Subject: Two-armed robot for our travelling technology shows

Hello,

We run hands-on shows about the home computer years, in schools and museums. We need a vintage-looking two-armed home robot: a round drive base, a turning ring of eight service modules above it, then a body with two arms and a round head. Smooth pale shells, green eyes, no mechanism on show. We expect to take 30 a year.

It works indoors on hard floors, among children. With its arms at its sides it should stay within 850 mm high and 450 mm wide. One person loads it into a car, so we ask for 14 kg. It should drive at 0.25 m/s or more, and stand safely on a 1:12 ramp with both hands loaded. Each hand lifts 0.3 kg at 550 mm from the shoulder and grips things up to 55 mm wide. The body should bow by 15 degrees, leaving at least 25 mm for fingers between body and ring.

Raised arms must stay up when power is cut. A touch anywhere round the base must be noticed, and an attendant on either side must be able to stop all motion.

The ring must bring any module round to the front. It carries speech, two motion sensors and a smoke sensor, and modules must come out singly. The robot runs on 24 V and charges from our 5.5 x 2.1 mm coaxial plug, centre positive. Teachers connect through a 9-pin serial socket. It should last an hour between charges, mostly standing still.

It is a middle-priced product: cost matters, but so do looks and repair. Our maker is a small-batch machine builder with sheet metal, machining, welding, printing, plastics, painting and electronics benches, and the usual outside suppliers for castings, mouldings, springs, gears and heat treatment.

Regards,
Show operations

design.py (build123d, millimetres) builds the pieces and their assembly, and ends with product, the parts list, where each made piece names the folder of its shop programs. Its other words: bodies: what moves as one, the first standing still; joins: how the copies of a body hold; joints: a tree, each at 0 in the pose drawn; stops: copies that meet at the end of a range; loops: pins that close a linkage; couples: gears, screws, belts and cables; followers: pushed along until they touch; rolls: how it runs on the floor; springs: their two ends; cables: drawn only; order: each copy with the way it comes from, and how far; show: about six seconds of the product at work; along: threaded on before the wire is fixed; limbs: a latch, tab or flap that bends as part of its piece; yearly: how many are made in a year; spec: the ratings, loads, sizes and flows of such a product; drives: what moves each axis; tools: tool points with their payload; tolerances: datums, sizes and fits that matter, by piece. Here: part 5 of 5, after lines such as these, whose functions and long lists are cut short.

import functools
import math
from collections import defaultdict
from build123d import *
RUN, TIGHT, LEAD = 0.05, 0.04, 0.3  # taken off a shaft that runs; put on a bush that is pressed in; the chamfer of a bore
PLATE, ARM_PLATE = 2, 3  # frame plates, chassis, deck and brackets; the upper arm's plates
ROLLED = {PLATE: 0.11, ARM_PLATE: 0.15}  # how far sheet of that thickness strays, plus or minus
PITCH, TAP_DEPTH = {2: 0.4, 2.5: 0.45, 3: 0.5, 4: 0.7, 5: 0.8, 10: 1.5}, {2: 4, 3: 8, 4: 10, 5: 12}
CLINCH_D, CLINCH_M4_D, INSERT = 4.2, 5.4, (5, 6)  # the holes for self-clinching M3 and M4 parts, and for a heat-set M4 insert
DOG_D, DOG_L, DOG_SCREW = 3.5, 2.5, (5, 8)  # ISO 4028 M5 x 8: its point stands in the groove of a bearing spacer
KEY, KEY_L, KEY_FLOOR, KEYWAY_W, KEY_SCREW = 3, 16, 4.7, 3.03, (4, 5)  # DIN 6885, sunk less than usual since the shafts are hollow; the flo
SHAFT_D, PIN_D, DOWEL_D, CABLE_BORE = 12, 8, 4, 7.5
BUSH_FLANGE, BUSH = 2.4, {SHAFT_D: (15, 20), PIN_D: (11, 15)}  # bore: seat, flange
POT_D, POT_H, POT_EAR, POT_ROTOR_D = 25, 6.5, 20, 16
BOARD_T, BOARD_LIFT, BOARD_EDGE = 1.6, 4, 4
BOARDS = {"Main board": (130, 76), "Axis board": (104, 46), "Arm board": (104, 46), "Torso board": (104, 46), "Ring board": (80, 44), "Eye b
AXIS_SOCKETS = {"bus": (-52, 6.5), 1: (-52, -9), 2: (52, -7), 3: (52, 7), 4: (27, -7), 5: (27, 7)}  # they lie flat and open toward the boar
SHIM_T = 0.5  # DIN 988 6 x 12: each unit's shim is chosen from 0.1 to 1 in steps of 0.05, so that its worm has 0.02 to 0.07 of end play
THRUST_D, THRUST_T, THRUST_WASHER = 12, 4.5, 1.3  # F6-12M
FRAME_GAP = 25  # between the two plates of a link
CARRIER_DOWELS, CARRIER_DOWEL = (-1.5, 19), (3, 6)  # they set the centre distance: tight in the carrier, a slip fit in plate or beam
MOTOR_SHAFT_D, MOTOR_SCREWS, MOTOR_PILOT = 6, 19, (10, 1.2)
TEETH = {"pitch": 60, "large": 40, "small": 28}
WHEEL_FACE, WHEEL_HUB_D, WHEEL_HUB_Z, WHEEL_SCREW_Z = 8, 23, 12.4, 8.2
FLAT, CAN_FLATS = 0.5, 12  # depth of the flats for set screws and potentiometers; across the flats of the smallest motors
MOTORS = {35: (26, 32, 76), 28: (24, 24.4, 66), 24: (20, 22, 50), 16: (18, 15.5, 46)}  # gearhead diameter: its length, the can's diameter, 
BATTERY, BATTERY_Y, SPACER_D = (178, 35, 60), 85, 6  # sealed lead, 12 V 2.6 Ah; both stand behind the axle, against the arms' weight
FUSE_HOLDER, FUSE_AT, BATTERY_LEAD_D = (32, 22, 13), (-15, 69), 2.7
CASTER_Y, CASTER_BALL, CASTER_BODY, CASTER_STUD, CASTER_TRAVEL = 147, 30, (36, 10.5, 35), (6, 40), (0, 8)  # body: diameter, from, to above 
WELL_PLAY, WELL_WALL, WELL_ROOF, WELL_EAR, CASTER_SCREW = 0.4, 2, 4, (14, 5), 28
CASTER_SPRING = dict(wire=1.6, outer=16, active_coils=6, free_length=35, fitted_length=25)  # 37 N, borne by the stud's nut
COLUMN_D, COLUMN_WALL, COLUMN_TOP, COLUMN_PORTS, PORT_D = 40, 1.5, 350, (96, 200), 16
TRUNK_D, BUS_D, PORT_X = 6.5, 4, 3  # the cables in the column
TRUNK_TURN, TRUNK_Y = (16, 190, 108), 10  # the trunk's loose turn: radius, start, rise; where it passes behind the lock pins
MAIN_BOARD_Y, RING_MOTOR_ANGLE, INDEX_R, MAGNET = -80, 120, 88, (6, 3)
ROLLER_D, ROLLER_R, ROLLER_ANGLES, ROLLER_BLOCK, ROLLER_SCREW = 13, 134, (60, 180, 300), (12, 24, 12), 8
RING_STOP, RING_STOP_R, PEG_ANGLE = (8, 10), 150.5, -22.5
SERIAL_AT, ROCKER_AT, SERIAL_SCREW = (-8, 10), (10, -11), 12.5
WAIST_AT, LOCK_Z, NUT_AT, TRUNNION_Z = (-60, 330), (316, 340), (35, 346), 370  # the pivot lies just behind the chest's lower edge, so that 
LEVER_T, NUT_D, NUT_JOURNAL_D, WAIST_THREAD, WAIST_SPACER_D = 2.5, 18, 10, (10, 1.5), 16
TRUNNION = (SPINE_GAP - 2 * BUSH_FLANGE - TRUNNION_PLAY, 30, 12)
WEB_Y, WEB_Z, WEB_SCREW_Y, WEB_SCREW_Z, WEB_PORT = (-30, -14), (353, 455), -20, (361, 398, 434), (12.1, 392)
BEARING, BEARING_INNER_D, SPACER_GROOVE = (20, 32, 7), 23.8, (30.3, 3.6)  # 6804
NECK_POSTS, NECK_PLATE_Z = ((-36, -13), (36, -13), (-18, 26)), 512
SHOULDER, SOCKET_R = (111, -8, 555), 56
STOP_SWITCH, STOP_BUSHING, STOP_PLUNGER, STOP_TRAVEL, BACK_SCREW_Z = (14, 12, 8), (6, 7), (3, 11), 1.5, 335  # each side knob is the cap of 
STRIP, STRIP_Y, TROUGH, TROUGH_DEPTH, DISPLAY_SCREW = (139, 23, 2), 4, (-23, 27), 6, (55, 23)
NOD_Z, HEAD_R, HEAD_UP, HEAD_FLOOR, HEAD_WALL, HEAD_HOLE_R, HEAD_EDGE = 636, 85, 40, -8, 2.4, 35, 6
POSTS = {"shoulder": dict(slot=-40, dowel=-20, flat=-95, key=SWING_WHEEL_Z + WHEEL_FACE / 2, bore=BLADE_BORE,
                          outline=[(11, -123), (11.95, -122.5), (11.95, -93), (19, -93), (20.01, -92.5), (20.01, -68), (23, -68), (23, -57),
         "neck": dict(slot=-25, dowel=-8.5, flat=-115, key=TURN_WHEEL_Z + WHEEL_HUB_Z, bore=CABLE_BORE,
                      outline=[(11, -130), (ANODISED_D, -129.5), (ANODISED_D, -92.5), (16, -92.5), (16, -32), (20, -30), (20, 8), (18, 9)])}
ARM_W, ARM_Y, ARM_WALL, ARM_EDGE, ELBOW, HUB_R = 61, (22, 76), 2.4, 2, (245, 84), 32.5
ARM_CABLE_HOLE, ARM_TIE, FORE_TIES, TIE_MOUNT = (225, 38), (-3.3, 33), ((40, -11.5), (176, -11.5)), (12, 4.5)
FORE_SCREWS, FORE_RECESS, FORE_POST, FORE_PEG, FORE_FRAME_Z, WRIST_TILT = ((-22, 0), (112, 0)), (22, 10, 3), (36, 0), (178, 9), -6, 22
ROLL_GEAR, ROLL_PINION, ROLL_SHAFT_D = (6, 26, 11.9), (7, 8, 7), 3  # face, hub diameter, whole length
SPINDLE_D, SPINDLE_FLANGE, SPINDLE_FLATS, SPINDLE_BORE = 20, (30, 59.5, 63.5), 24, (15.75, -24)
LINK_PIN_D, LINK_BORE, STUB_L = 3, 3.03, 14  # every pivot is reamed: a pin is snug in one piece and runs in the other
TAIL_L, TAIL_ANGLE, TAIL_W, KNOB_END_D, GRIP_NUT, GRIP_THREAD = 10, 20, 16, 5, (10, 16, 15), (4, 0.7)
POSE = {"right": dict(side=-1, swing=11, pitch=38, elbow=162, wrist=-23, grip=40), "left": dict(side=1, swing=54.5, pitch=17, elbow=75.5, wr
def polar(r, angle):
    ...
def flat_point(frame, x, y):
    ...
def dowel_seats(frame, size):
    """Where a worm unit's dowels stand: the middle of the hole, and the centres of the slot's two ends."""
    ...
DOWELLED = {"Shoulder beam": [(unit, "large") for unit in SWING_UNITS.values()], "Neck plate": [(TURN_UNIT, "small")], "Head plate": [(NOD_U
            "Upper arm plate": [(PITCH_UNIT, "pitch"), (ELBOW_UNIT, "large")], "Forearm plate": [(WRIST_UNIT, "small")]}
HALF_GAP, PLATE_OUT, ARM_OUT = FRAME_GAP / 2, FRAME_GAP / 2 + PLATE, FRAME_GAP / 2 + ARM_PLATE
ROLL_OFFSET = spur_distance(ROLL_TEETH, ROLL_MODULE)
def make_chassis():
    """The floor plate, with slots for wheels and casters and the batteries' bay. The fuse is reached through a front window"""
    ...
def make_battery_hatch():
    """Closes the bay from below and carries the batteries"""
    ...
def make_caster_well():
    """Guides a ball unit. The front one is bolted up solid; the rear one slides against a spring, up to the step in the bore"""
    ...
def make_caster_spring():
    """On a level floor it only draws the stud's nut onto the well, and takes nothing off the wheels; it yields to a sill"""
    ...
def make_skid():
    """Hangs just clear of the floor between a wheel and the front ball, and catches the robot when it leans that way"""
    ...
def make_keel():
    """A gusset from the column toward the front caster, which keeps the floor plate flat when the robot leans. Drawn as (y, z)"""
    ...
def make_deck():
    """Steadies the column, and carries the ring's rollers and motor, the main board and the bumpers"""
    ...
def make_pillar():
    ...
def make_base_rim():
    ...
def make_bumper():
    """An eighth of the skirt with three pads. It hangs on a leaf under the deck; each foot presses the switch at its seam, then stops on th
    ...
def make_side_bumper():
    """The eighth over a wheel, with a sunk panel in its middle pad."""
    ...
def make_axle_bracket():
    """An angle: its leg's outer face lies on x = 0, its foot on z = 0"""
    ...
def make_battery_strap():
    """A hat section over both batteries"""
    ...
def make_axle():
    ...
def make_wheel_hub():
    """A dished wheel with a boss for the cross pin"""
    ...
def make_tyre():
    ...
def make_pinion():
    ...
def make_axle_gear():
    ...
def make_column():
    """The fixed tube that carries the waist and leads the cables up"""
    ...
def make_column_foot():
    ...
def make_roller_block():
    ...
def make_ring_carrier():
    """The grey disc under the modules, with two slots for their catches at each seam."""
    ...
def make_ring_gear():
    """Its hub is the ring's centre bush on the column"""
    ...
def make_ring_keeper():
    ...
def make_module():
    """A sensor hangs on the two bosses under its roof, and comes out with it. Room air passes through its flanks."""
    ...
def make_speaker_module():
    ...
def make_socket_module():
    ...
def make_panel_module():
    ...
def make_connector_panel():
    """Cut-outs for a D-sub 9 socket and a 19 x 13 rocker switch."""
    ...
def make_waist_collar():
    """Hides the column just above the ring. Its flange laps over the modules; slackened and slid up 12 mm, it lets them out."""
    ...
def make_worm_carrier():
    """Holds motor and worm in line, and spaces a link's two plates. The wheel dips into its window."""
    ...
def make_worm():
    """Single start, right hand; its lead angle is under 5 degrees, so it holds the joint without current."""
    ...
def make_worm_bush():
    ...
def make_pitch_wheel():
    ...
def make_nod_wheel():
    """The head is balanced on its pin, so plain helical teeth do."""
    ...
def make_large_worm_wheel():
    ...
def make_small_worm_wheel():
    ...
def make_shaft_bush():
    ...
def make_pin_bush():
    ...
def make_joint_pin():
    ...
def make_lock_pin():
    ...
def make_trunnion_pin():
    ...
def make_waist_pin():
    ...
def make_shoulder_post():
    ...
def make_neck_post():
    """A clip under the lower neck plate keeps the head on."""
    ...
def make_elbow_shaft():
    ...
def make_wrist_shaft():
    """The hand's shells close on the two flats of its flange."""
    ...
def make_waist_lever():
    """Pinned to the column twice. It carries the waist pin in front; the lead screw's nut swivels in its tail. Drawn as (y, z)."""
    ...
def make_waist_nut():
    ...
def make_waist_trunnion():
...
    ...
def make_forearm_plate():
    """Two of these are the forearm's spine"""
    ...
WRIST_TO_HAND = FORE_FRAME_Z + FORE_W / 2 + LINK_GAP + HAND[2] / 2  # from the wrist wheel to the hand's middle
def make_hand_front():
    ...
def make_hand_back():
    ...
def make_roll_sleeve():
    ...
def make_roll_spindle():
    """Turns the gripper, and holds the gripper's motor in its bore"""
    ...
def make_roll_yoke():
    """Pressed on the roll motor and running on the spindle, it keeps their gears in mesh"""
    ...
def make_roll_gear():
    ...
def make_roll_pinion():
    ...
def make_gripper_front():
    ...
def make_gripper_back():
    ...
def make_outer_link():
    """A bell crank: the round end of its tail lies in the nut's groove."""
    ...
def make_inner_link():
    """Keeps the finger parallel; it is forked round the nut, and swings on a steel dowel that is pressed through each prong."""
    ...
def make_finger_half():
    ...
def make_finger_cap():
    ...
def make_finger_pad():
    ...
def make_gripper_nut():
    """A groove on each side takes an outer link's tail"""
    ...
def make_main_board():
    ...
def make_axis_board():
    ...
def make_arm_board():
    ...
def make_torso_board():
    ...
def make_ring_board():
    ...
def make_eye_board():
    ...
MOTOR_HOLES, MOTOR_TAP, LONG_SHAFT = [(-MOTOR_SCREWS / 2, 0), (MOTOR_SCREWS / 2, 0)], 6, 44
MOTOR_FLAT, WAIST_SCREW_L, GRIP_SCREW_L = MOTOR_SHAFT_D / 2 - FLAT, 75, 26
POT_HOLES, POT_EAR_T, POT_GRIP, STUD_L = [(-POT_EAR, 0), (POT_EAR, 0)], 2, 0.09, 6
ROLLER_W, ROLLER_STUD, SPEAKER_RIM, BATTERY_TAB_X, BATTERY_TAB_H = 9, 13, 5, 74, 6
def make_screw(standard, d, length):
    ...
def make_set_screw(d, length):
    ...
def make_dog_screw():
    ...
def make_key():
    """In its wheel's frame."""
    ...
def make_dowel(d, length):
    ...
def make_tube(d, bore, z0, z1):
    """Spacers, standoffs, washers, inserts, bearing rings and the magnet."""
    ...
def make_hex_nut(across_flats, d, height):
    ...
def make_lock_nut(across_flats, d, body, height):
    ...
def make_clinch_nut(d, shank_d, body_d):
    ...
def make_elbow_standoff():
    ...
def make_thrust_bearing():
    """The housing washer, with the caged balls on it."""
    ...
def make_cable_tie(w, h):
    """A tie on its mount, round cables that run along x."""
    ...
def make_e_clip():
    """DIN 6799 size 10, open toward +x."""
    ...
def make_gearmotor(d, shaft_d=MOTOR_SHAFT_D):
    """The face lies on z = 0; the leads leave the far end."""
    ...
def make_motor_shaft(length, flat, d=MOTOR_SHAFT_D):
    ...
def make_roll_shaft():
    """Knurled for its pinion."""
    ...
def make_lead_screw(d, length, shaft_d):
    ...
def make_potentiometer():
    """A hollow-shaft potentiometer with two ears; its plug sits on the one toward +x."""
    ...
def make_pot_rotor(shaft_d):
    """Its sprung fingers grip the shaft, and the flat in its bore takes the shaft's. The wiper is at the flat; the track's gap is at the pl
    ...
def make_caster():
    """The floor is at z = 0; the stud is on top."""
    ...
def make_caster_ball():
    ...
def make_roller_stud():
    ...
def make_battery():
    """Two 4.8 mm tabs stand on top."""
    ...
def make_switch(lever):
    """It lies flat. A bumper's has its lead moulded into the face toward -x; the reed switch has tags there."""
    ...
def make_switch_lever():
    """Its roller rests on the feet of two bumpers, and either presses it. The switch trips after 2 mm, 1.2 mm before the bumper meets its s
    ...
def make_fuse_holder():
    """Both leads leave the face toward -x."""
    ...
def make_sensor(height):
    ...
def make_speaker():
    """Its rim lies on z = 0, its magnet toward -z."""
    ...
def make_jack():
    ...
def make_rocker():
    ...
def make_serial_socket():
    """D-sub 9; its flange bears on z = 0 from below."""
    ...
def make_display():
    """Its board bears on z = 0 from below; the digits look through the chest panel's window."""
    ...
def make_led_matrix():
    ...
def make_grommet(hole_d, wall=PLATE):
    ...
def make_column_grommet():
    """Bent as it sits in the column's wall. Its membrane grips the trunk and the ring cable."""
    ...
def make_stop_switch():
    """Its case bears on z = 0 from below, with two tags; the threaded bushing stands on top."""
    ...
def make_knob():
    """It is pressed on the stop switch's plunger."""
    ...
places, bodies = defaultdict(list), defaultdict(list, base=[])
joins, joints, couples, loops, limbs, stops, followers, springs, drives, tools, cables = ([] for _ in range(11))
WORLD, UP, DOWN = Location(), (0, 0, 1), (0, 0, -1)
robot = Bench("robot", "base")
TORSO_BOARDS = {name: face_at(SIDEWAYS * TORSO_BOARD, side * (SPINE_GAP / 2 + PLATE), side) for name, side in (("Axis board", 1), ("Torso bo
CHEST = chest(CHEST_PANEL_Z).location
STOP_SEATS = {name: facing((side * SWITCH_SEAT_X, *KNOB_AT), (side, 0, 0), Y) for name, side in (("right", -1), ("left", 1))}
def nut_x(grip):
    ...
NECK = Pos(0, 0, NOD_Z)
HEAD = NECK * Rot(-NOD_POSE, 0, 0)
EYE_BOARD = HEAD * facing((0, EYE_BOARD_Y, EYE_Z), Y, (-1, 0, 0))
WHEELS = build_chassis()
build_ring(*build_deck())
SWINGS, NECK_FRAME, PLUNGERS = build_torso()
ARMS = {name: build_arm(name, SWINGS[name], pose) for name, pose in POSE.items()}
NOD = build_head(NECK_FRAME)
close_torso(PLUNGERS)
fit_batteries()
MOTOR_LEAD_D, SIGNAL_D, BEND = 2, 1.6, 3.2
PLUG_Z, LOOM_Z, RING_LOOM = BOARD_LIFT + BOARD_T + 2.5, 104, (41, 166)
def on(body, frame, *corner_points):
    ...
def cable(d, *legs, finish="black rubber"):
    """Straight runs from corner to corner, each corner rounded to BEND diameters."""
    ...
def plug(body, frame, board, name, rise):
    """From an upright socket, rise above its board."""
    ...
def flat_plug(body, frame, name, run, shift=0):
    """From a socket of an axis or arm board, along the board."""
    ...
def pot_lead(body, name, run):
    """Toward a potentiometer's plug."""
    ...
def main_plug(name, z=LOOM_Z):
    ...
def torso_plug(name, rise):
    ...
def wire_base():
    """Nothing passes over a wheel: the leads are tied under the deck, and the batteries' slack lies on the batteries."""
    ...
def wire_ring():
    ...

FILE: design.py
def wire_torso():
    board, low = TORSO_BOARDS["Axis board"], COLUMN_PORTS[0]
    torso = lambda *corner_points: on("torso", WORLD, *corner_points)
    r, start, rise = TRUNK_TURN
    turn = [(*polar(r, 90 - 60 * k), start + rise * k / 6) for k in range(7)]  # a loose turn inside the column takes up the bow, and the lock pins keep the cable off the tube's edge
    cable(TRUNK_D, main_plug("trunk", low), on("base", WORLD, (-PORT_X, 4, low), (-PORT_X, 4, start - 40), *turn, *[(0, TRUNK_Y, z) for z in LOCK_Z]),
          torso((0, TRUNK_Y, WEB_PORT[1]), (0, -50, WEB_PORT[1]), (-68, -50, 362)), torso_plug("trunk", 35)[::-1])
    for name, way_round in (("right", [(-90, 15, 350)]), ("left", [(-53, -40, 368), (80, -40, 368)])):
        cable(MOTOR_LEAD_D, torso_plug(name + " stop", 20), torso(*way_round), on("torso", STOP_SEATS[name], (0, 0, -32), (0, 0, -STOP_SWITCH[0] - 4)))
    cable(BUS_D, torso_plug("torso", 24), torso((-57, -35, 374), (62, -35, 374), (62, -6.5, 331.5)), flat_plug("torso", board, "bus", 13.5)[::-1])
    cable(2.4, torso_plug("display", 18), torso((-50, -8, 408), (-50, -34, 408)), on("torso", CHEST, (-20, -24, DISPLAY_Z - BOARD_T - 2), (-20, STRIP_Y - 11, DISPLAY_Z - BOARD_T - 2)))
    tail, can = TRUNNION_Z + TRUNNION[2] / 2 + MOTORS[35][2] - 6, NUT_AT[0] + MOTORS[35][1] / 2
    cable(MOTOR_LEAD_D, flat_plug("torso", board, 1, 6.5, -2), torso((50, 11, 338.5), (36, can + 14, 345), (36, can + 14, tail)), on("waist motor", WORLD, (0, can + 14, tail), (0, can, tail)))
    cable(SIGNAL_D, flat_plug("torso", board, 1, 5.5, 2), torso((47, 7, 339.5), (42, -46, 339.5), (42, -46, WAIST_AT[1] + POT_EAR + 6)), pot_lead("torso", "waist pot", 10))
    for name, side, socket in (("left", 1, 3), ("right", -1, 2)):
        drive, y = SWINGS[name]["drive"], -AXIS_SOCKETS[socket][1]
        under = -side * (MOTORS[35][1] / 2)
        cable(MOTOR_LEAD_D, flat_plug("torso", board, socket, 6.5, -2), torso((50, y + 2, 455.5), (50, y + 2, 416), *([(48, 84, 416)] if side < 0 else [])), on("torso", drive.tail, (-6, 0, under - side * 14), (-6, 0, under)))
        cable(SIGNAL_D, flat_plug("torso", board, socket, 5.5, 2), torso((53, y - 2, 454.5), (53, y - 2, 410), *([(48, 80, 410), (-50, 80, 410)] if side < 0 else []), (side * SHOULDER[0], 22, 410)), pot_lead("torso", name + " swing pot", 14))
    tail = NECK_FRAME["drive"].tail
    cable(MOTOR_LEAD_D, flat_plug("torso", board, 4, 6.5, -2), torso((49, 9, 430.5), (44, 40, 430.5), (44, 40, 500), (20, 88, 500)), on("torso", tail, (10, 0, 0), (0, 0, 0)))
    cable(SIGNAL_D, flat_plug("torso", board, 4, 5.5, 2), torso((47, 5, 429.5), (41, 36, 429.5), (41, 44, 498), (0, 44, 498), (0, 44, NECK_PLATE_Z + PLATE + 4.5)), pot_lead("torso", "turn pot", 5))


def wire_head():
    board, post_end, slot = TORSO_BOARDS["Axis board"], NOD_Z + POSTS["neck"]["outline"][0][1], POSTS["neck"]["slot"]
    neck = lambda x, y: on("torso", WORLD, (x, y, post_end - 10)) + on("neck", NECK, (x, y, slot + 5), (2 * x, 20, slot + 5))
    cable(MOTOR_LEAD_D, flat_plug("torso", board, 5, 6.5, -2), on("torso", WORLD, (50, -5, 430.5), (44, 20, 436), (44, 20, post_end - 10)), neck(0, 1.6),
          on("head", HEAD, (0, 21, 2)), on("head", NOD.tail, (-6, -20, 0), (-6, -MOTORS[24][1] / 2, 0)))
    cable(SIGNAL_D, flat_plug("torso", board, 5, 5.5, 2), on("torso", WORLD, (47, -9, 429.5), (47, 16, 440), (47, 16, post_end - 10)), neck(1.8, -0.6),
          on("head", HEAD, (8, 20, 0), (19, 22, 10), (19, 22, 28)), pot_lead("head", "nod pot", 12))
    cable(2.4, torso_plug("eyes", 12), on("torso", WORLD, (-44, 18, post_end - 10)), neck(-1.4, -0.6),
          on("head", HEAD, (-8, 20, 0), (-19, 22, 12)), plug("head", EYE_BOARD * Pos(0, 0, -BOARD_LIFT), "Eye board", "eyes", 34)[::-1])

def wire_arm(name, side, pitch_angle, up, post, board, pitch, elbow, elbow_shaft, fore, wrist, wrist_shaft, hand):
    post_body, arm, forearm, hand_body = (f"{name} {link}" for link in ("shoulder", "upper arm", "forearm", "hand"))
    level, slot = side * (PLATE_OUT + PLUG_Z), POSTS["shoulder"]["slot"]  # the board lies on the inner side, toward side * z
    inside = lambda *corner_points: on(arm, up, *((x, y, side * z) for x, y, z in corner_points))
    tied = ARM_OUT + TIE_MOUNT[1] + BUS_D / 2
    to_post = [(-57, -40, 390), (80, -40, 400)] if side > 0 else []
    cable(BUS_D, torso_plug(name, 24), on("torso", WORLD, *to_post, (side * SHOULDER[0], SHOULDER[1], 400)),
          on(post_body, post, (0, 0, -80), (0, -1, slot + 6), (-side * 4.5, 28, -29), (-side * 21, 35, 0)),
          inside(*[(*polar(34, angle), tied) for angle in range(225 - pitch_angle, 130, -45)], (ARM_TIE[0] - 10, ARM_TIE[1], tied), (ARM_TIE[0] + 10, ARM_TIE[1], tied), (24, 38, abs(level))), flat_plug(arm, board, "bus", 30)[::-1])
    cable(MOTOR_LEAD_D, flat_plug(arm, board, 1, 4, -2), on(arm, pitch.tail, (-12, 0, level), (-12, 0, side * MOTORS[35][1] / 2)))
    cable(SIGNAL_D, flat_plug(arm, board, 1, 20, 2), inside((30, 42, 26), (26, 20, 22)), pot_lead(arm, name + " pitch pot", 8))
    cable(MOTOR_LEAD_D, flat_plug(arm, board, 2, 4.4, -2), inside((*ARM_CABLE_HOLE, abs(level)), (*ARM_CABLE_HOLE, 0), (157, 36, 0)), on(arm, elbow.tail, (-6, MOTORS[28][1] / 2, 0)))
    cable(SIGNAL_D, flat_plug(arm, board, 2, 8, 2), inside((222, 70, abs(level)), (214, ELBOW[1], abs(level)), (214, ELBOW[1], -8)), pot_lead(arm, name + " elbow pot", 6))

    def through_elbow(k, socket, shift, z):
        at, (x, y) = polar(2, 72 * k), AXIS_SOCKETS[socket]
        over = on(arm, board, (x + 15, y + shift, PLUG_Z + 3.6), (x + 30, y + shift, PLUG_Z + 3.6)) if socket > 3 else []
        return flat_plug(arm, board, socket, 5, shift) + over + on(arm, elbow_shaft, (*at, -26)) + on(forearm, fore, (*at, z))

    def through_wrist(k):
        at = polar(1.6, 120 * k)
        (x0, y), (x1, _), z = *FORE_TIES, FORE_FRAME_Z + PLATE_OUT + TIE_MOUNT[1] + MOTOR_LEAD_D / 2
        y += 1.8 * (1 - k)
        return on(forearm, fore, (x0 - 20, y, 20), (x0 - 8, y, z), (x1 + 8, y, z), (x1 + 19, y, 20)) + on(forearm, hand, (*at, WRIST_TO_HAND + 26)) + on(hand_body, hand, (*at, 17))

    cable(MOTOR_LEAD_D, through_elbow(0, 3, -2, -6), on(forearm, fore, (FORE_POST[0], 9, -6)), on(forearm, wrist.tail, (12, 0, 0), (0, 0, 0)))
    cable(SIGNAL_D, through_elbow(1, 3, 2, -10), on(forearm, fore, (FORE_POST[0], 11, -10), (120, 19, -14)), pot_lead(forearm, name + " wrist pot", 34))
    cable(MOTOR_LEAD_D, through_elbow(2, 4, -2, 20), through_wrist(0), on(hand_body, hand, (-10.5, 17, 17), (-10.5, 17, -ROLL_OFFSET), (-10.5, CAN_FLATS / 2, -ROLL_OFFSET)))
    cable(SIGNAL_D, through_elbow(3, 4, 2, 20), through_wrist(1), on(hand_body, hand, (-17, 9, 17), (-36.5, 12, 24)), pot_lead(hand_body, name + " roll pot", 8))
    cable(MOTOR_LEAD_D, through_elbow(4, 5, 0, 20), through_wrist(2), on(hand_body, hand, (-25, -7, 17), (-46, -7, 17), (-46, 0, 0)), on(name + " gripper", hand, (SPINDLE_FLANGE[2] - MOTORS[16][2], 0, 0)))


wire_base()
wire_ring()
wire_torso()
wire_head()
for arm_name, frames in ARMS.items():
    wire_arm(arm_name, POSE[arm_name]["side"], POSE[arm_name]["pitch"], **frames)


def copies(piece, solid):
    return [at * solid for at in places[piece]]


if __name__ == "__main__":
    assembly = Compound(children=[
        *copies("Chassis", make_chassis()),  # Chassis
        *copies("Column", make_column()),  # Column
        *copies("Column foot", make_column_foot()),  # Column foot
        *copies("Keel", make_keel()),  # Keel
        *copies("Caster well", make_caster_well()),  # Caster well
        *copies("Caster spring", make_caster_spring()),  # Caster spring
        *copies("Skid", make_skid()),  # Skid
        *copies("Battery hatch", make_battery_hatch()),  # Battery hatch
        *copies("Battery strap", make_battery_strap()),  # Battery strap
        *copies("Axle bracket", make_axle_bracket()),  # Axle bracket
        *copies("Pin bush", make_pin_bush()),  # Pin bush
        *copies("Pinion", make_pinion()),  # Pinion
        *copies("Axle", make_axle()),  # Axle
        *copies("Axle gear", make_axle_gear()),  # Axle gear
        *copies("Wheel hub", make_wheel_hub()),  # Wheel hub
        *copies("Tyre", make_tyre()),  # Tyre
        *copies("Pillar", make_pillar()),  # Pillar
        *copies("Deck", make_deck()),  # Deck
        *copies("Main board", make_main_board()),  # Main board
        *copies("Roller block", make_roller_block()),  # Roller block
        *copies("Base rim", make_base_rim()),  # Base rim
        *copies("Bumper", make_bumper()),  # Bumper
        *copies("Side bumper", make_side_bumper()),  # Side bumper
        *copies("Ring carrier", make_ring_carrier()),  # Ring carrier
        *copies("Ring gear", make_ring_gear()),  # Ring gear
        *copies("Ring board", make_ring_board()),  # Ring board
        *copies("Ring keeper", make_ring_keeper()),  # Ring keeper
        *copies("Socket module", make_socket_module()),  # Socket module
        *copies("Panel module", make_panel_module()),  # Panel module
        *copies("Connector panel", make_connector_panel()),  # Connector panel
        *copies("Module", make_module()),  # Module
        *copies("Speaker module", make_speaker_module()),  # Speaker module
        *copies("Waist collar", make_waist_collar()),  # Waist collar
        *copies("Waist lever", make_waist_lever()),  # Waist lever
        *copies("Waist nut", make_waist_nut()),  # Waist nut
        *copies("Joint pin", make_joint_pin()),  # Joint pin
        *copies("Lock pin", make_lock_pin()),  # Lock pin
        *copies("Shoulder beam", make_shoulder_beam()),  # Shoulder beam
        *copies("Spine block", make_spine_block()),  # Spine block
        *copies("Torso plate", make_torso_plate()),  # Torso plate
        *copies("Torso web", make_torso_web()),  # Torso web
        *copies("Shaft bush", make_shaft_bush()),  # Shaft bush
        *copies("Waist trunnion", make_waist_trunnion()),  # Waist trunnion
        *copies("Trunnion pin", make_trunnion_pin()),  # Trunnion pin
        *copies("Axis board", make_axis_board()),  # Axis board
        *copies("Torso board", make_torso_board()),  # Torso board
        *copies("Bearing spacer", make_bearing_spacer()),  # Bearing spacer
        *copies("Inner spacer", make_inner_spacer()),  # Inner spacer
        *copies("Wheel cradle", make_wheel_cradle()),  # Wheel cradle
        *copies("Worm carrier", make_worm_carrier()),  # Worm carrier
        *copies("Worm bush", make_worm_bush()),  # Worm bush
        *copies("Worm", make_worm()),  # Worm
        *copies("Large worm wheel", make_large_worm_wheel()),  # Large worm wheel
        *copies("Neck plate", make_neck_plate()),  # Neck plate
        *copies("Small worm wheel", make_small_worm_wheel()),  # Small worm wheel
        *copies("Waist pin", make_waist_pin()),  # Waist pin
        *copies("Torso front", make_torso_front()),  # Torso front
        *copies("Neck cover", make_neck_cover()),  # Neck cover
        *copies("Chest panel", make_chest_panel()),  # Chest panel
        *copies("Chest strip", make_chest_strip()),  # Chest strip
        *copies("Upper arm plate", make_upper_arm_plate()),  # Upper arm plate
        *copies("Shoulder post", make_shoulder_post()),  # Shoulder post
        *copies("Pitch wheel", make_pitch_wheel()),  # Pitch wheel
        *copies("Arm board", make_arm_board()),  # Arm board
        *copies("Right arm outer", make_right_arm_outer()),  # Right arm outer
        *copies("Right ball half", make_right_ball_half()),  # Right ball half
        *copies("Slot lip", make_slot_lip()),  # Slot lip
        *copies("Forearm plate", make_forearm_plate()),  # Forearm plate
        *copies("Elbow shaft", make_elbow_shaft()),  # Elbow shaft
        *copies("Forearm inner", make_forearm_inner()),  # Forearm inner
        *copies("Roll spindle", make_roll_spindle()),  # Roll spindle
        *copies("Gripper nut", make_gripper_nut()),  # Gripper nut
        *copies("Roll sleeve", make_roll_sleeve()),  # Roll sleeve
        *copies("Roll gear", make_roll_gear()),  # Roll gear
        *copies("Roll yoke", make_roll_yoke()),  # Roll yoke
        *copies("Gripper front", make_gripper_front()),  # Gripper front
        *copies("Finger half", make_finger_half()),  # Finger half
        *copies("Outer link", make_outer_link()),  # Outer link
        *copies("Inner link", make_inner_link()),  # Inner link
        *copies("Finger cap", make_finger_cap()),  # Finger cap
        *copies("Finger pad", make_finger_pad()),  # Finger pad
        *copies("Gripper back", make_gripper_back()),  # Gripper back
        *copies("Roll pinion", make_roll_pinion()),  # Roll pinion
        *copies("Hand front", make_hand_front()),  # Hand front
        *copies("Wrist shaft", make_wrist_shaft()),  # Wrist shaft
        *copies("Hand back", make_hand_back()),  # Hand back
        *copies("Forearm outer", make_forearm_outer()),  # Forearm outer
        *copies("Elbow cap", make_elbow_cap()),  # Elbow cap
        *copies("Right arm inner", make_right_arm_inner()),  # Right arm inner
        *copies("Left ball half", make_left_ball_half()),  # Left ball half
        *copies("Left arm outer", make_left_arm_outer()),  # Left arm outer
        *copies("Left arm inner", make_left_arm_inner()),  # Left arm inner
        *copies("Head plate", make_head_plate()),  # Head plate
        *copies("Neck post", make_neck_post()),  # Neck post
        *copies("Nod wheel", make_nod_wheel()),  # Nod wheel
        *copies("Eye board", make_eye_board()),  # Eye board
        *copies("Eye ring", make_eye_ring()),  # Eye ring
        *copies("Face", make_face()),  # Face
        *copies("Head shell", make_head_shell()),  # Head shell
        *copies("Visor", make_visor()),  # Visor
        *copies("Torso back", make_torso_back()),  # Torso back
        *copies("Clinch standoff", make_tube(CLINCH_D, 3, 0, PLATE + BOARD_LIFT)),  # Clinch standoff
        *copies("Column grommet", make_column_grommet()),  # Column grommet
        *copies("Caster", make_caster()),  # Caster
        *copies("Caster ball", make_caster_ball()),  # Caster ball
        *copies("Caster spacer", make_tube(12, CASTER_STUD[0] + WELL_PLAY, 0, CASTER_SPRING["fitted_length"])),  # Caster spacer
        *copies("Lock nut M4", make_lock_nut(7, 4, 3.2, 5)),  # Lock nut M4
        *copies("Lock nut M6", make_lock_nut(10, 6, 5.2, 7)),  # Lock nut M6
        *copies("Battery", make_battery()),  # Battery
        *copies("Battery fuse", make_fuse_holder()),  # Battery fuse
        *copies("Deck cable tie", make_cable_tie(2 * BATTERY_LEAD_D, BATTERY_LEAD_D)),  # Deck cable tie
        *copies("Clinch nut M3", make_clinch_nut(3, CLINCH_D, 6.3)),  # Clinch nut M3
        *copies("Bumper switch", make_switch(True)),  # Bumper switch
        *copies("Switch lever", make_switch_lever()),  # Switch lever
        *copies("Nut M2", make_hex_nut(4, 2, 1.6)),  # Nut M2
        *copies("Clinch nut M4", make_clinch_nut(4, CLINCH_M4_D, 7.9)),  # Clinch nut M4
        *copies("Wheel motor", make_gearmotor(35)),  # Wheel motor
        *copies("Wheel motor shaft", make_motor_shaft(18, (10, 18))),  # Wheel motor shaft
        *copies("Ring motor", make_gearmotor(28)),  # Ring motor
        *copies("Ring motor shaft", make_motor_shaft(15, (2, 15))),  # Ring motor shaft
        *copies("Roller stud", make_roller_stud()),  # Roller stud
        *copies("Roller", make_tube(ROLLER_D, 8 + RUN, 0.6, 0.6 + ROLLER_W)),  # Roller
        *copies("Index switch", make_switch(False)),  # Index switch
        *copies("Magnet", make_tube(MAGNET[0], 0, 0, MAGNET[1])),  # Magnet
        *copies("Ring stop", make_tube(RING_STOP[0], 4, 0, RING_STOP[1])),  # Ring stop
        *copies("Spacer", make_tube(SPACER_D, 3.2, 0, BOARD_LIFT)),  # Spacer
        *copies("Doppler sensor", make_sensor(26)),  # Doppler sensor
        *copies("Smoke sensor", make_sensor(32)),  # Smoke sensor
        *copies("Socket washer", make_tube(16, 8.4, 0, 1.6)),  # Socket washer
        *copies("Charging socket", make_jack()),  # Charging socket
        *copies("Socket nut", make_hex_nut(13, 8, 4)),  # Socket nut
        *copies("Serial socket", make_serial_socket()),  # Serial socket
        *copies("Main switch", make_rocker()),  # Main switch
        *copies("Speaker", make_speaker()),  # Speaker
        *copies("Insert", make_tube(INSERT[0], 4, -INSERT[1], 0)),  # Insert
        *copies("Waist spacer", make_tube(WAIST_SPACER_D, SHAFT_D + 0.2, -COLUMN_D / 2, COLUMN_D / 2)),  # Waist spacer
        *copies("Waist motor", make_gearmotor(35)),  # Waist motor
        *copies("Waist screw", make_lead_screw(WAIST_THREAD[0], WAIST_SCREW_L, MOTOR_SHAFT_D)),  # Waist screw
        *copies("Potentiometer 12", make_potentiometer()),  # Potentiometer 12
        *copies("Potentiometer rotor 12", make_pot_rotor(SHAFT_D)),  # Potentiometer rotor 12
        *copies("Bearing outer ring", make_tube(BEARING[1], BEARING_INNER_D + 0.2, 0, BEARING[2])),  # Bearing outer ring
        *copies("Bearing inner ring", make_tube(BEARING_INNER_D, BEARING[0], 0, BEARING[2])),  # Bearing inner ring
        *copies("Thrust bearing", make_thrust_bearing()),  # Thrust bearing
        *copies("Thrust bearing washer", make_tube(THRUST_D - 0.2, MOTOR_SHAFT_D, THRUST_T - THRUST_WASHER, THRUST_T)),  # Thrust bearing washer
        *copies("Worm shim", make_tube(THRUST_D, MOTOR_SHAFT_D, 0, SHIM_T)),  # Worm shim
        *copies("Shoulder motor", make_gearmotor(35)),  # Shoulder motor
        *copies("Shoulder motor shaft", make_motor_shaft(LONG_SHAFT, (9.5, 16))),  # Shoulder motor shaft
        *copies("Small motor", make_gearmotor(24)),  # Small motor
        *copies("Small motor shaft", make_motor_shaft(LONG_SHAFT, (9.5, 16))),  # Small motor shaft
        *copies("Neck spacer", make_tube(SPACER_D, 3.2, 0, FRAME_GAP)),  # Neck spacer
        *copies("Display", make_display()),  # Display
        *copies("Elbow motor", make_gearmotor(28)),  # Elbow motor
        *copies("Elbow motor shaft", make_motor_shaft(LONG_SHAFT, (9.5, 16))),  # Elbow motor shaft
        *copies("Upper arm grommet", make_grommet(CABLE_BORE, ARM_PLATE)),  # Upper arm grommet
        *copies("Potentiometer 8", make_potentiometer()),  # Potentiometer 8
        *copies("Potentiometer rotor 8", make_pot_rotor(PIN_D)),  # Potentiometer rotor 8
        *copies("Upper arm cable tie", make_cable_tie(BUS_D, BUS_D)),  # Upper arm cable tie
        *copies("Elbow standoff", make_elbow_standoff()),  # Elbow standoff
        *copies("Standoff", make_hex_nut(5.5, 3, FRAME_GAP)),  # Standoff
        *copies("Forearm grommet", make_grommet(SHAFT_D + 0.1)),  # Forearm grommet
        *copies("Web grommet", make_grommet(WEB_PORT[0])),  # Web grommet
        *copies("Forearm cable tie", make_cable_tie(2 * MOTOR_LEAD_D + SIGNAL_D, MOTOR_LEAD_D)),  # Forearm cable tie
        *copies("Gripper motor", make_gearmotor(16, ROLL_SHAFT_D)),  # Gripper motor
        *copies("Gripper screw", make_lead_screw(GRIP_THREAD[0], GRIP_SCREW_L, ROLL_SHAFT_D)),  # Gripper screw
        *copies("Roll motor", make_gearmotor(16, ROLL_SHAFT_D)),  # Roll motor
        *copies("Roll motor shaft", make_roll_shaft()),  # Roll motor shaft
        *copies("Dog screw", make_dog_screw()),  # Dog screw
        *copies("Key", make_key()),  # Key
        *copies("E-clip", make_e_clip()),  # E-clip
        *copies("LED matrix", make_led_matrix()),  # LED matrix
        *copies("Knob", make_knob()),  # Knob
        *copies("Stop switch", make_stop_switch()),  # Stop switch
        *copies("Stop plunger", make_tube(STOP_PLUNGER[0], 0, -2, STOP_PLUNGER[1])),  # Stop plunger
        *copies("Stop nut", make_hex_nut(8, STOP_BUSHING[0], 1.8)),  # Stop nut
        *copies("Dowel 3x6", make_dowel(*CARRIER_DOWEL)),  # Dowel 3x6
        *copies("Dowel 3x14", make_dowel(3, STUB_L)),  # Dowel 3x14
        *copies("Dowel 3x18", make_dowel(3, 18)),  # Dowel 3x18
        *copies("Dowel 3x32", make_dowel(3, 32)),  # Dowel 3x32
        *copies("Dowel 3x45", make_dowel(3, 45)),  # Dowel 3x45
        *copies("Dowel 4x20", make_dowel(4, 20)),  # Dowel 4x20
        *copies("Screw 2.2x19", make_screw("TAPPING", 2.2, 19)),  # Screw 2.2x19
        *copies("Screw 2.2x6.5", make_screw("TAPPING", 2.2, 6.5)),  # Screw 2.2x6.5
        *copies("Screw 2.9x38", make_screw("TAPPING", 2.9, 38)),  # Screw 2.9x38
        *copies("Screw 2.9x6.5", make_screw("TAPPING", 2.9, 6.5)),  # Screw 2.9x6.5
        *copies("Screw 2.9x9.5", make_screw("TAPPING", 2.9, 9.5)),  # Screw 2.9x9.5
        *copies("Screw M2.5x10", make_screw("ISO7380", 2.5, 10)),  # Screw M2.5x10
        *copies("Screw M2.5x16", make_screw("ISO7380", 2.5, 16)),  # Screw M2.5x16
        *copies("Screw M2.5x6", make_screw("ISO7380", 2.5, 6)),  # Screw M2.5x6
        *copies("Screw M2x10", make_screw("ISO7045", 2, 10)),  # Screw M2x10
        *copies("Screw M2x4", make_screw("ISO7045", 2, 4)),  # Screw M2x4
        *copies("Screw M3x10", make_screw("ISO7380", 3, 10)),  # Screw M3x10
        *copies("Screw M3x12", make_screw("ISO7380", 3, 12)),  # Screw M3x12
        *copies("Screw M3x4", make_screw("ISO7380", 3, 4)),  # Screw M3x4
        *copies("Screw M3x5", make_screw("ISO7380", 3, 5)),  # Screw M3x5
        *copies("Screw M3x6", make_screw("ISO7380", 3, 6)),  # Screw M3x6
        *copies("Screw M3x60", make_screw("ISO4762", 3, 60)),  # Screw M3x60
        *copies("Screw M3x8", make_screw("ISO7380", 3, 8)),  # Screw M3x8
        *copies("Screw M4x12", make_screw("ISO7380", 4, 12)),  # Screw M4x12
        *copies("Screw M4x14", make_screw("ISO7380", 4, 14)),  # Screw M4x14
        *copies("Screw M4x16", make_screw("ISO7380", 4, 16)),  # Screw M4x16
        *copies("Screw M4x6", make_screw("ISO7380", 4, 6)),  # Screw M4x6
        *copies("Screw M4x8", make_screw("ISO7380", 4, 8)),  # Screw M4x8
        *copies("Screw M5x10", make_screw("ISO7380", 5, 10)),  # Screw M5x10
        *copies("Screw M5x40", make_screw("ISO7380", 5, 40)),  # Screw M5x40
        *copies("Set screw M2x6", make_set_screw(2, 6)),  # Set screw M2x6
        *copies("Set screw M3x3", make_set_screw(3, 3)),  # Set screw M3x3
        *copies("Set screw M4x5", make_set_screw(*KEY_SCREW)),  # Set screw M4x5
        *copies("Set screw M4x8", make_set_screw(4, 8)),  # Set screw M4x8
    ])

SHELL = "#d8d5cb paint"
MADE = {  # material, finish, pieces
    ("PA12", SHELL): ["Bumper", "Side bumper", "Speaker module", "Socket module", "Panel module", "Waist collar", "Neck cover", "Chest panel", "Head shell", "Face", "Right ball half", "Left ball half",
                      "Right arm outer", "Right arm inner", "Left arm outer", "Left arm inner", "Forearm outer", "Forearm inner", "Elbow cap", "Hand front", "Hand back", "Gripper front", "Gripper back",
                      "Outer link", "Inner link", "Finger half", "Finger cap"],
    ("PA12", "black plastic"): ["Wheel hub", "Caster well", "Skid", "Wheel cradle"],
    ("PETG", SHELL): ["Torso front", "Torso back"],
    ("PETG", "clear"): ["Visor"],
    ("ABS", SHELL): ["Module"],
    ("ABS", "#d8d5cb plastic"): ["Base rim"],
    ("ABS", "#8f9092 plastic"): ["Ring carrier"],
    ("ABS", "black plastic"): ["Connector panel"],
    ("acrylic", "#0c0c0e smoked translucent plastic"): ["Chest strip"],
    ("acrylic", "#cfe0e6 plastic"): ["Eye ring"],
    ("acetal (POM)", "white plastic"): ["Ring gear", "Axle gear", "Roll sleeve", "Roll yoke", "Ring keeper"],
    ("rubber", "black rubber"): ["Tyre", "Finger pad", "Slot lip"],
    ("steel DC01", "zinc steel"): ["Chassis", "Axle bracket", "Battery strap", "Battery hatch", "Waist lever"],
    ("mild steel S235", "zinc steel"): ["Column", "Column foot", "Keel"],
    ("spring steel", "blackened steel"): ["Caster spring"],
    ("steel C45", "steel"): ["Axle", "Worm", "Joint pin", "Lock pin", "Trunnion pin", "Waist pin"],
    ("aluminium 5052-H32", "aluminium"): ["Deck", "Torso plate", "Torso web", "Neck plate", "Head plate", "Forearm plate"],
    ("aluminium 6061-T6", "aluminium"): ["Pillar", "Roller block", "Worm carrier", "Waist trunnion", "Spine block", "Shoulder beam", "Bearing spacer", "Inner spacer", "Upper arm plate"],
    ("aluminium 7075-T6", "aluminium"): ["Shoulder post", "Neck post", "Elbow shaft", "Wrist shaft", "Roll spindle", "Roll gear"],
    ("brass C360", "brass"): ["Pinion", "Roll pinion", "Gripper nut"],
    ("phosphor bronze", "bronze"): ["Worm bush", "Shaft bush", "Pin bush", "Waist nut", "Nod wheel"],
    ("FR4", "green"): list(BOARDS),
}


def thread(d, pitch, start, end, male=False):
    return {"male": male, "d": d, "pitch": pitch, "from": list(start), "to": list(end)}


def bought(name, finish, grams, material="steel", **more):
    return {"bought": name, "finish": finish, "material": material, "grams": grams, **more}


def motor_pair(piece, name, grams, part=None, part_grams=10, tapped=True, **more):
    holes = {"threads": [thread(2.5, 0.45, (x, y, 0), (x, y, -MOTOR_TAP)) for x, y in MOTOR_HOLES]} if tapped else {}
    return {piece: bought(name, "zinc steel", grams, **holes), part or piece + " shaft": bought(name, "steel", part_grams, **more)}


def standard(piece):
    """The standard's name of a screw or dowel."""
    size = piece.split()[-1]
    kind = "ISO2338" if piece.startswith("Dowel") else "ISO4026" if piece.startswith("Set") else "TAPPING" if size[0] != "M" else "ISO7045" if size.startswith("M2x") else "ISO4762" if size == "M3x60" else "ISO7380"
    return f"{kind} {size}"


pieces = {name: {"folder": name.lower().replace(" ", "_"), "material": material, "finish": finish} for (material, finish), names in MADE.items() for name in names}
pieces.update({name: {"bought": standard(name)} for name in places if name.startswith(("Screw", "Set screw", "Dowel"))})
for bore in (PIN_D, SHAFT_D):
    name = f"hollow-shaft potentiometer 10k, 340 degrees, D-bore {bore}"
    pieces.update({f"Potentiometer {bore}": bought(name, "blue plastic", 5, "PBT"), f"Potentiometer rotor {bore}": bought(name, "white plastic", 1, "acetal (POM)")})
pieces.update({
    **motor_pair("Shoulder motor", "DC motor 35 mm with gearhead, 24 V 18 W, 25 mNm at 7000 rpm, 24:1, long shaft", 240),
    **motor_pair("Elbow motor", "DC motor 28 mm with gearhead, 24 V 9 W, 14 mNm at 6000 rpm, 24:1, long shaft", 135),
    **motor_pair("Small motor", "DC motor 24 mm with gearhead, 24 V 4 W, 6 mNm at 6000 rpm, 20:1, long shaft", 70),
    **motor_pair("Wheel motor", "DC motor 35 mm with gearhead, 24 V 11 W, 20 mNm at 5200 rpm, 36:1, with optical encoder", 250, part_grams=5),
    **motor_pair("Ring motor", "DC motor 28 mm with gearhead, 24 V 5 W, 8 mNm at 6000 rpm, 150:1, with optical encoder", 140, part_grams=5),
    **motor_pair("Waist motor", "DC motor 35 mm with gearhead, 24 V 18 W, 25 mNm at 7000 rpm, 12:1, with M10 lead screw and thrust bearing", 250, "Waist screw", 47,
                 threads=[thread(*WAIST_THREAD, (0, 0, 2), (0, 0, WAIST_SCREW_L), True)]),
    **motor_pair("Roll motor", "DC motor 16 mm with gearhead, 24 V 1 W, 1.7 mNm at 6000 rpm, 200:1", 34, part_grams=1, tapped=False),
    **motor_pair("Gripper motor", "DC motor 16 mm with gearhead, 24 V 3 W, 3 mNm at 9000 rpm, 42:1, with Hall encoder, M4 lead screw and thrust bearing", 32, "Gripper screw", 3, False,
                 threads=[thread(*GRIP_THREAD, (0, 0, 2), (0, 0, GRIP_SCREW_L), True)]),
    "Bearing outer ring": {"bought": "BEARING 6804"},
    "Bearing inner ring": {"bought": "BEARING 6804"},
    "E-clip": {"bought": "DIN6799 10"},
    "Insert": {"bought": "INSERT M4x6"},
    "Magnet": {"bought": "MAGNET 6x3"},
    "Charging socket": {"bought": "JACK 5.5x2.1"},
    "Socket washer": {"bought": "ISO7089 M8"},
    "Nut M2": {"bought": "ISO4032 M2"},
    "Lock nut M4": {"bought": "ISO10511 M4"},
    "Lock nut M6": {"bought": "ISO7040 M6"},
    "Clinch nut M3": {"bought": "CLINCH M3"},
    "Clinch nut M4": {"bought": "CLINCH M4"},
    "Clinch standoff": {"bought": "STANDOFF M3x6"},
    "Dog screw": bought("set screw with dog point, ISO 4028 M5 x 8", "blackened steel", 0.8, threads=[thread(5, 0.8, (0, 0, 0), (0, 0, DOG_L - DOG_SCREW[1]), True)]),
    "Thrust bearing": bought("thrust ball bearing F6-12M, 6 x 12 x 4.5", "steel", 1.2),
    "Thrust bearing washer": bought("thrust ball bearing F6-12M, 6 x 12 x 4.5", "steel", 0.7),
    "Worm shim": bought("shim ring DIN 988 6 x 12 x 0.5, its thickness chosen to suit", "steel", 0.3),
    "Key": bought("parallel key DIN 6885 B 3 x 3 x 16", "steel", 1.1),
    "Socket nut": {"bought": "ISO4035 M8x1"},
    "Main switch": {"bought": "SWITCH rocker"},
    "Caster": bought("ball caster, 30 mm acetal ball in a plastic case, M6 stud", "black plastic", 30, "PA6", threads=[thread(6, 1, (0, 0, CASTER_BODY[2]), (0, 0, CASTER_BODY[2] + CASTER_STUD[1]), True)]),
    "Caster ball": bought("ball caster, 30 mm acetal ball in a plastic case, M6 stud", "white plastic", 20, "acetal (POM)"),
    "Caster spacer": bought("spacer 12 x 6.4 x 25", "aluminium", 5.5, "aluminium"),
    "Waist spacer": bought("spacer 16 x 12.2 x 40", "aluminium", 9, "aluminium"),
    "Ring stop": bought("round standoff 8 x 10, M4", "zinc steel", 3, threads=[thread(4, 0.7, (0, 0, 0), (0, 0, RING_STOP[1]))]),
    # The shop's hob can't sink a throat, so the loaded worm wheels are a gear maker's stock sizes, ordered with their bores
    "Pitch wheel": bought("throated worm wheel, module 1, 60 teeth, for a 12 mm single-start worm, phosphor bronze, bored and drilled", "bronze", 144, "phosphor bronze"),
    **{f"{size.title()} worm wheel": bought(f"throated worm wheel, module 1, {TEETH[size]} teeth, for a 12 mm single-start worm, phosphor bronze, bore 12 with keyway and two M4", "bronze", grams, "phosphor bronze",
                                           threads=[thread(4, 0.7, (*polar(r, angle), WHEEL_SCREW_Z), (*polar(WHEEL_HUB_D / 2, angle), WHEEL_SCREW_Z)) for r, angle in ((KEY_FLOOR + KEY, 0), (SHAFT_D / 2, 90))])
       for size, grams in (("large", 103), ("small", 57))},
    "Roller stud": bought("stud track roller 13 x 9, M5", "steel", 5, threads=[thread(5, 0.8, (0, 0, 0), (0, 0, -ROLLER_STUD), True)]),
    "Roller": bought("stud track roller 13 x 9, M5", "steel", 5),
    "Battery": bought("sealed lead-acid battery 12 V 2.6 Ah", "dark grey plastic", 1000, "ABS"),
    "Battery fuse": bought("in-line holder with a 20 A mini blade fuse, on an adhesive pad", "black plastic", 9, "PA6"),
    "Deck cable tie": bought("self-adhesive tie mount 12 x 12 with a 2.5 mm cable tie, wide", "white plastic", 0.5, "PA6"),

    "Bumper switch": bought("sealed subminiature microswitch 20 x 10 x 6.4 with roller lever and moulded leads, 1 A", "black plastic", 2, "PBT"),
    "Switch lever": bought("sealed subminiature microswitch 20 x 10 x 6.4 with roller lever and moulded leads, 1 A", "steel", 0.1, "stainless steel"),
    "Index switch": bought("reed switch in a flat case, 0.5 A", "black plastic", 2, "PBT"),
    "Doppler sensor": bought("microwave Doppler motion sensor 5 V", "black plastic", 18, "ABS"),
    "Smoke sensor": bought("smoke and gas sensor 5 V", "grey plastic", 20, "ABS"),
    "Speaker": bought("loudspeaker 57 mm, 8 ohm 1 W", "black paint", 38),
    "Serial socket": bought("D-sub 9 socket with M3 flange", "zinc steel", 7, threads=[thread(3, 0.5, (x, 0, 0), (x, 0, -2)) for x in (-SERIAL_SCREW, SERIAL_SCREW)]),
    "Display": bought("serial LED display module 5 V with infrared receiver", "black plastic", 32, "FR4"),
    "LED matrix": bought("LED dot matrix 5 x 7, 2 inch, green", "#3f9a7c plastic", 16, "epoxy"),
    "Stop switch": bought("latching push switch, normally closed, 24 V 3 A, M6 bushing", "black plastic", 4, "PBT", threads=[thread(6, 0.75, (0, 0, 0), (0, 0, STOP_BUSHING[1]), True)]),
    "Stop plunger": bought("latching push switch, normally closed, 24 V 3 A, M6 bushing", "steel", 0.5),
    "Stop nut": bought("panel nut M6 x 0.75", "blackened steel", 0.4, threads=[thread(6, 0.75, (0, 0, 0), (0, 0, 1.8))]),
    "Knob": bought("flat push-on cap 22 mm", "#d8d5cb plastic", 1.5, "PA6"),
    "Column grommet": bought("rubber membrane grommet for a 16 mm hole, 1.5 mm wall", "black rubber", 1, "rubber"),
    "Upper arm grommet": bought("rubber grommet for a 7.5 mm hole, 3 mm wall", "black rubber", 0.2, "rubber"),
    "Forearm grommet": bought("rubber grommet for a 12 mm hole, 2 mm wall", "black rubber", 0.3, "rubber"),
    "Web grommet": bought("rubber grommet for a 12 mm hole, 2 mm wall", "black rubber", 0.3, "rubber"),
    "Upper arm cable tie": bought("self-adhesive tie mount 12 x 12 with a 2.5 mm cable tie", "white plastic", 0.5, "PA6"),
    "Forearm cable tie": bought("self-adhesive tie mount 12 x 12 with a 2.5 mm cable tie, flat", "white plastic", 0.5, "PA6"),
    "Spacer": bought("spacer 6 x 3.2 x 4", "white plastic", 0.1, "PA6"),
    "Neck spacer": bought("spacer 6 x 3.2 x 25", "aluminium", 1.4, "aluminium"),
    "Standoff": bought("hexagon standoff M3 x 25", "aluminium", 1.4, "aluminium", threads=[thread(3, 0.5, (0, 0, 0), (0, 0, FRAME_GAP))]),
    "Elbow standoff": bought("hexagon standoff M3 x 25, male and female", "zinc steel", 4.5,
                             threads=[thread(3, 0.5, (0, 0, 0), (0, 0, -STUD_L), True), thread(3, 0.5, (0, 0, FRAME_GAP), (0, 0, FRAME_GAP - TAP_DEPTH[3]))]),
})


def pose(**angles):
    move = {}
    for name, drawn in POSE.items():
        move.update({f"{name} {axis}": round(nut_x(value) - nut_x(drawn[axis]), 2) if axis == "grip" else value - drawn.get(axis, 0) for axis, value in angles.items()})
    return move


def plate_tolerances(name, t):
    """Only the dowel slots are milled, from a bush seat and its dowel hole; the faces stay as rolled."""
    frame, size = DOWELLED[name][0]
    face, seat, dowel = ([round(v, 2) for v in at] for at in (flat_point(frame, 0, BUSH[SHAFT_D][1] / 2), flat_point(frame, 0, 0), dowel_seats(frame, size)[0]))
    return {"datums": [[*face, 0], [*seat, t / 2], [*dowel, t / 2]], "features": [{"at": [*face, t], "place": ROLLED[t]}]}


product = {
    "name": "Modulus two-armed home robot",
    "yearly": 30,
    "pieces": pieces,
    "bodies": dict(bodies),
    "joins": joins,
    "joints": joints,
    "limbs": limbs,
    "stops": stops,
    "followers": followers,
    "springs": springs,
    "loops": loops,
    "couples": couples,
    "drives": drives,
    "tools": tools,
    # Rails
    #   24 V battery: two 12 V 2.6 Ah batteries in series through a 20 A fuse, which guards their 1.5 mm2 leads and XT30 plug; charged through the ring's socket, a diode and a 1.5 A fuse
    #   24 V switched, 0.5 A: from that fuse through the ring cable and the main switch; feeds the converters of the main and ring boards, and the stop loop
    #   24 V motors, 8.8 A with every motor at its rating and 17.6 A for a short time with every bridge at its limit: through a 15 A blade fuse and a 30 A relay
    #     A 3 A diode leads from this rail back to the fuse: pushed with its relay open, the robot charges its batteries, and the rail stays at their voltage
    #   Stop loop: both side knobs, latching and normally closed, lie in series with the relay's coil; the relay also drops with the main switch or when the bus falls silent
    #   5 V, 0.5 A: a step-down converter on each of the main, ring, torso, axis and arm boards
    #   RS-485: 120 ohm on the main and torso boards; 560 ohm to 5 V and to ground on the main board hold the idle pair at 0.25 V, and each node's driver is pulled off while it resets
    # Drivers and inputs; each bridge is a DRV8870 on a shunt, which limits it to twice its motor's rated current (AMPS) and which the board's controller reads: a stalled axis is let go
    #   Main board: both wheel motors and the ring motor, each with its encoder in one 5-core cable; eight bumper switches, one at each seam, and the index switch, a pair each
    #     The ring finds itself at the index; if it meets an end stop first, the current shows it, and it turns back
    #   Ring board, on the 5-core ring cable: speaker, two Doppler sensors, smoke sensor, serial socket, main switch and charging socket, each on its own plug; two bus sockets for further modules
    #   Torso board, on the trunk (1.5 mm2 pair on XT30 plugs, 14.7 A at most; RS-485 and stop loop on a plug beside it): a bus cable to the axis board (6.9 A) and to each arm board (3.9 A);
    #     a pair to each stop switch; 5 V and data to the eye board and to the display
    #   Axis board in the torso: 1 waist, 2 right swing, 3 left swing, 4 head turn, 5 head nod; each plug has a motor pair and a potentiometer cable
    #   Arm board in each upper arm: 1 pitch, 2 elbow, 3 wrist, 4 roll, likewise; 5 gripper, which closes until its current rises, and opens by its encoder's count from the shut position
    #   No axis has a brake: worms and lead screws hold without current; wheels, ring and roll, which weight hardly turns, hold by their gearheads' friction
    "cables": cables,
    # Leaning on a skid, it stands on a slope of 19 degrees as drawn, 12 with the payload carried before it, and 9 with the payload at full reach to the worst side; bowed fully as well, on 3
    # So the controller, which knows every joint's angle, trades reach for bow to keep 10 degrees; the lighter wheel then carries 19 N or more, and ramps are 0.5 m/s2
    "rolls": {"along": [0, -1, 0], "wheels": WHEELS},
    "order": robot.steps,
    "show": [
        {"move": {"roll": 200, **pose(swing=10, pitch=25, elbow=75, wrist=0, grip=42)}, "seconds": 2},
        {"move": {"waist": 15, "head nod": -24, **pose(pitch=35, elbow=60, roll=90)}, "seconds": 1.5},
        {"move": pose(grip=4), "seconds": 0.8},
        {"move": {"waist": 0, "head nod": -12, "head turn": 45, "ring": 90, **pose(pitch=70, elbow=50, wrist=-30)}, "seconds": 1.7},
        {"move": {"head turn": -30, "ring": 0, "roll": 0}, "seconds": 1.2},
    ],
    # The lock pins' holes are drilled and reamed through the column and both levers, clamped in one jig that holds the levers by the bores of waist pin and nut; the three are marked and stay a set
    "tolerances": {"together": [["Column", "Waist lever"]], "Upper arm plate": plate_tolerances("Upper arm plate", ARM_PLATE),
                   **{name: plate_tolerances(name, PLATE) for name in ("Forearm plate", "Neck plate", "Head plate")}},
    "spec": {"size": [None, None, 770], "grams": 14000, "volts": 24},
}
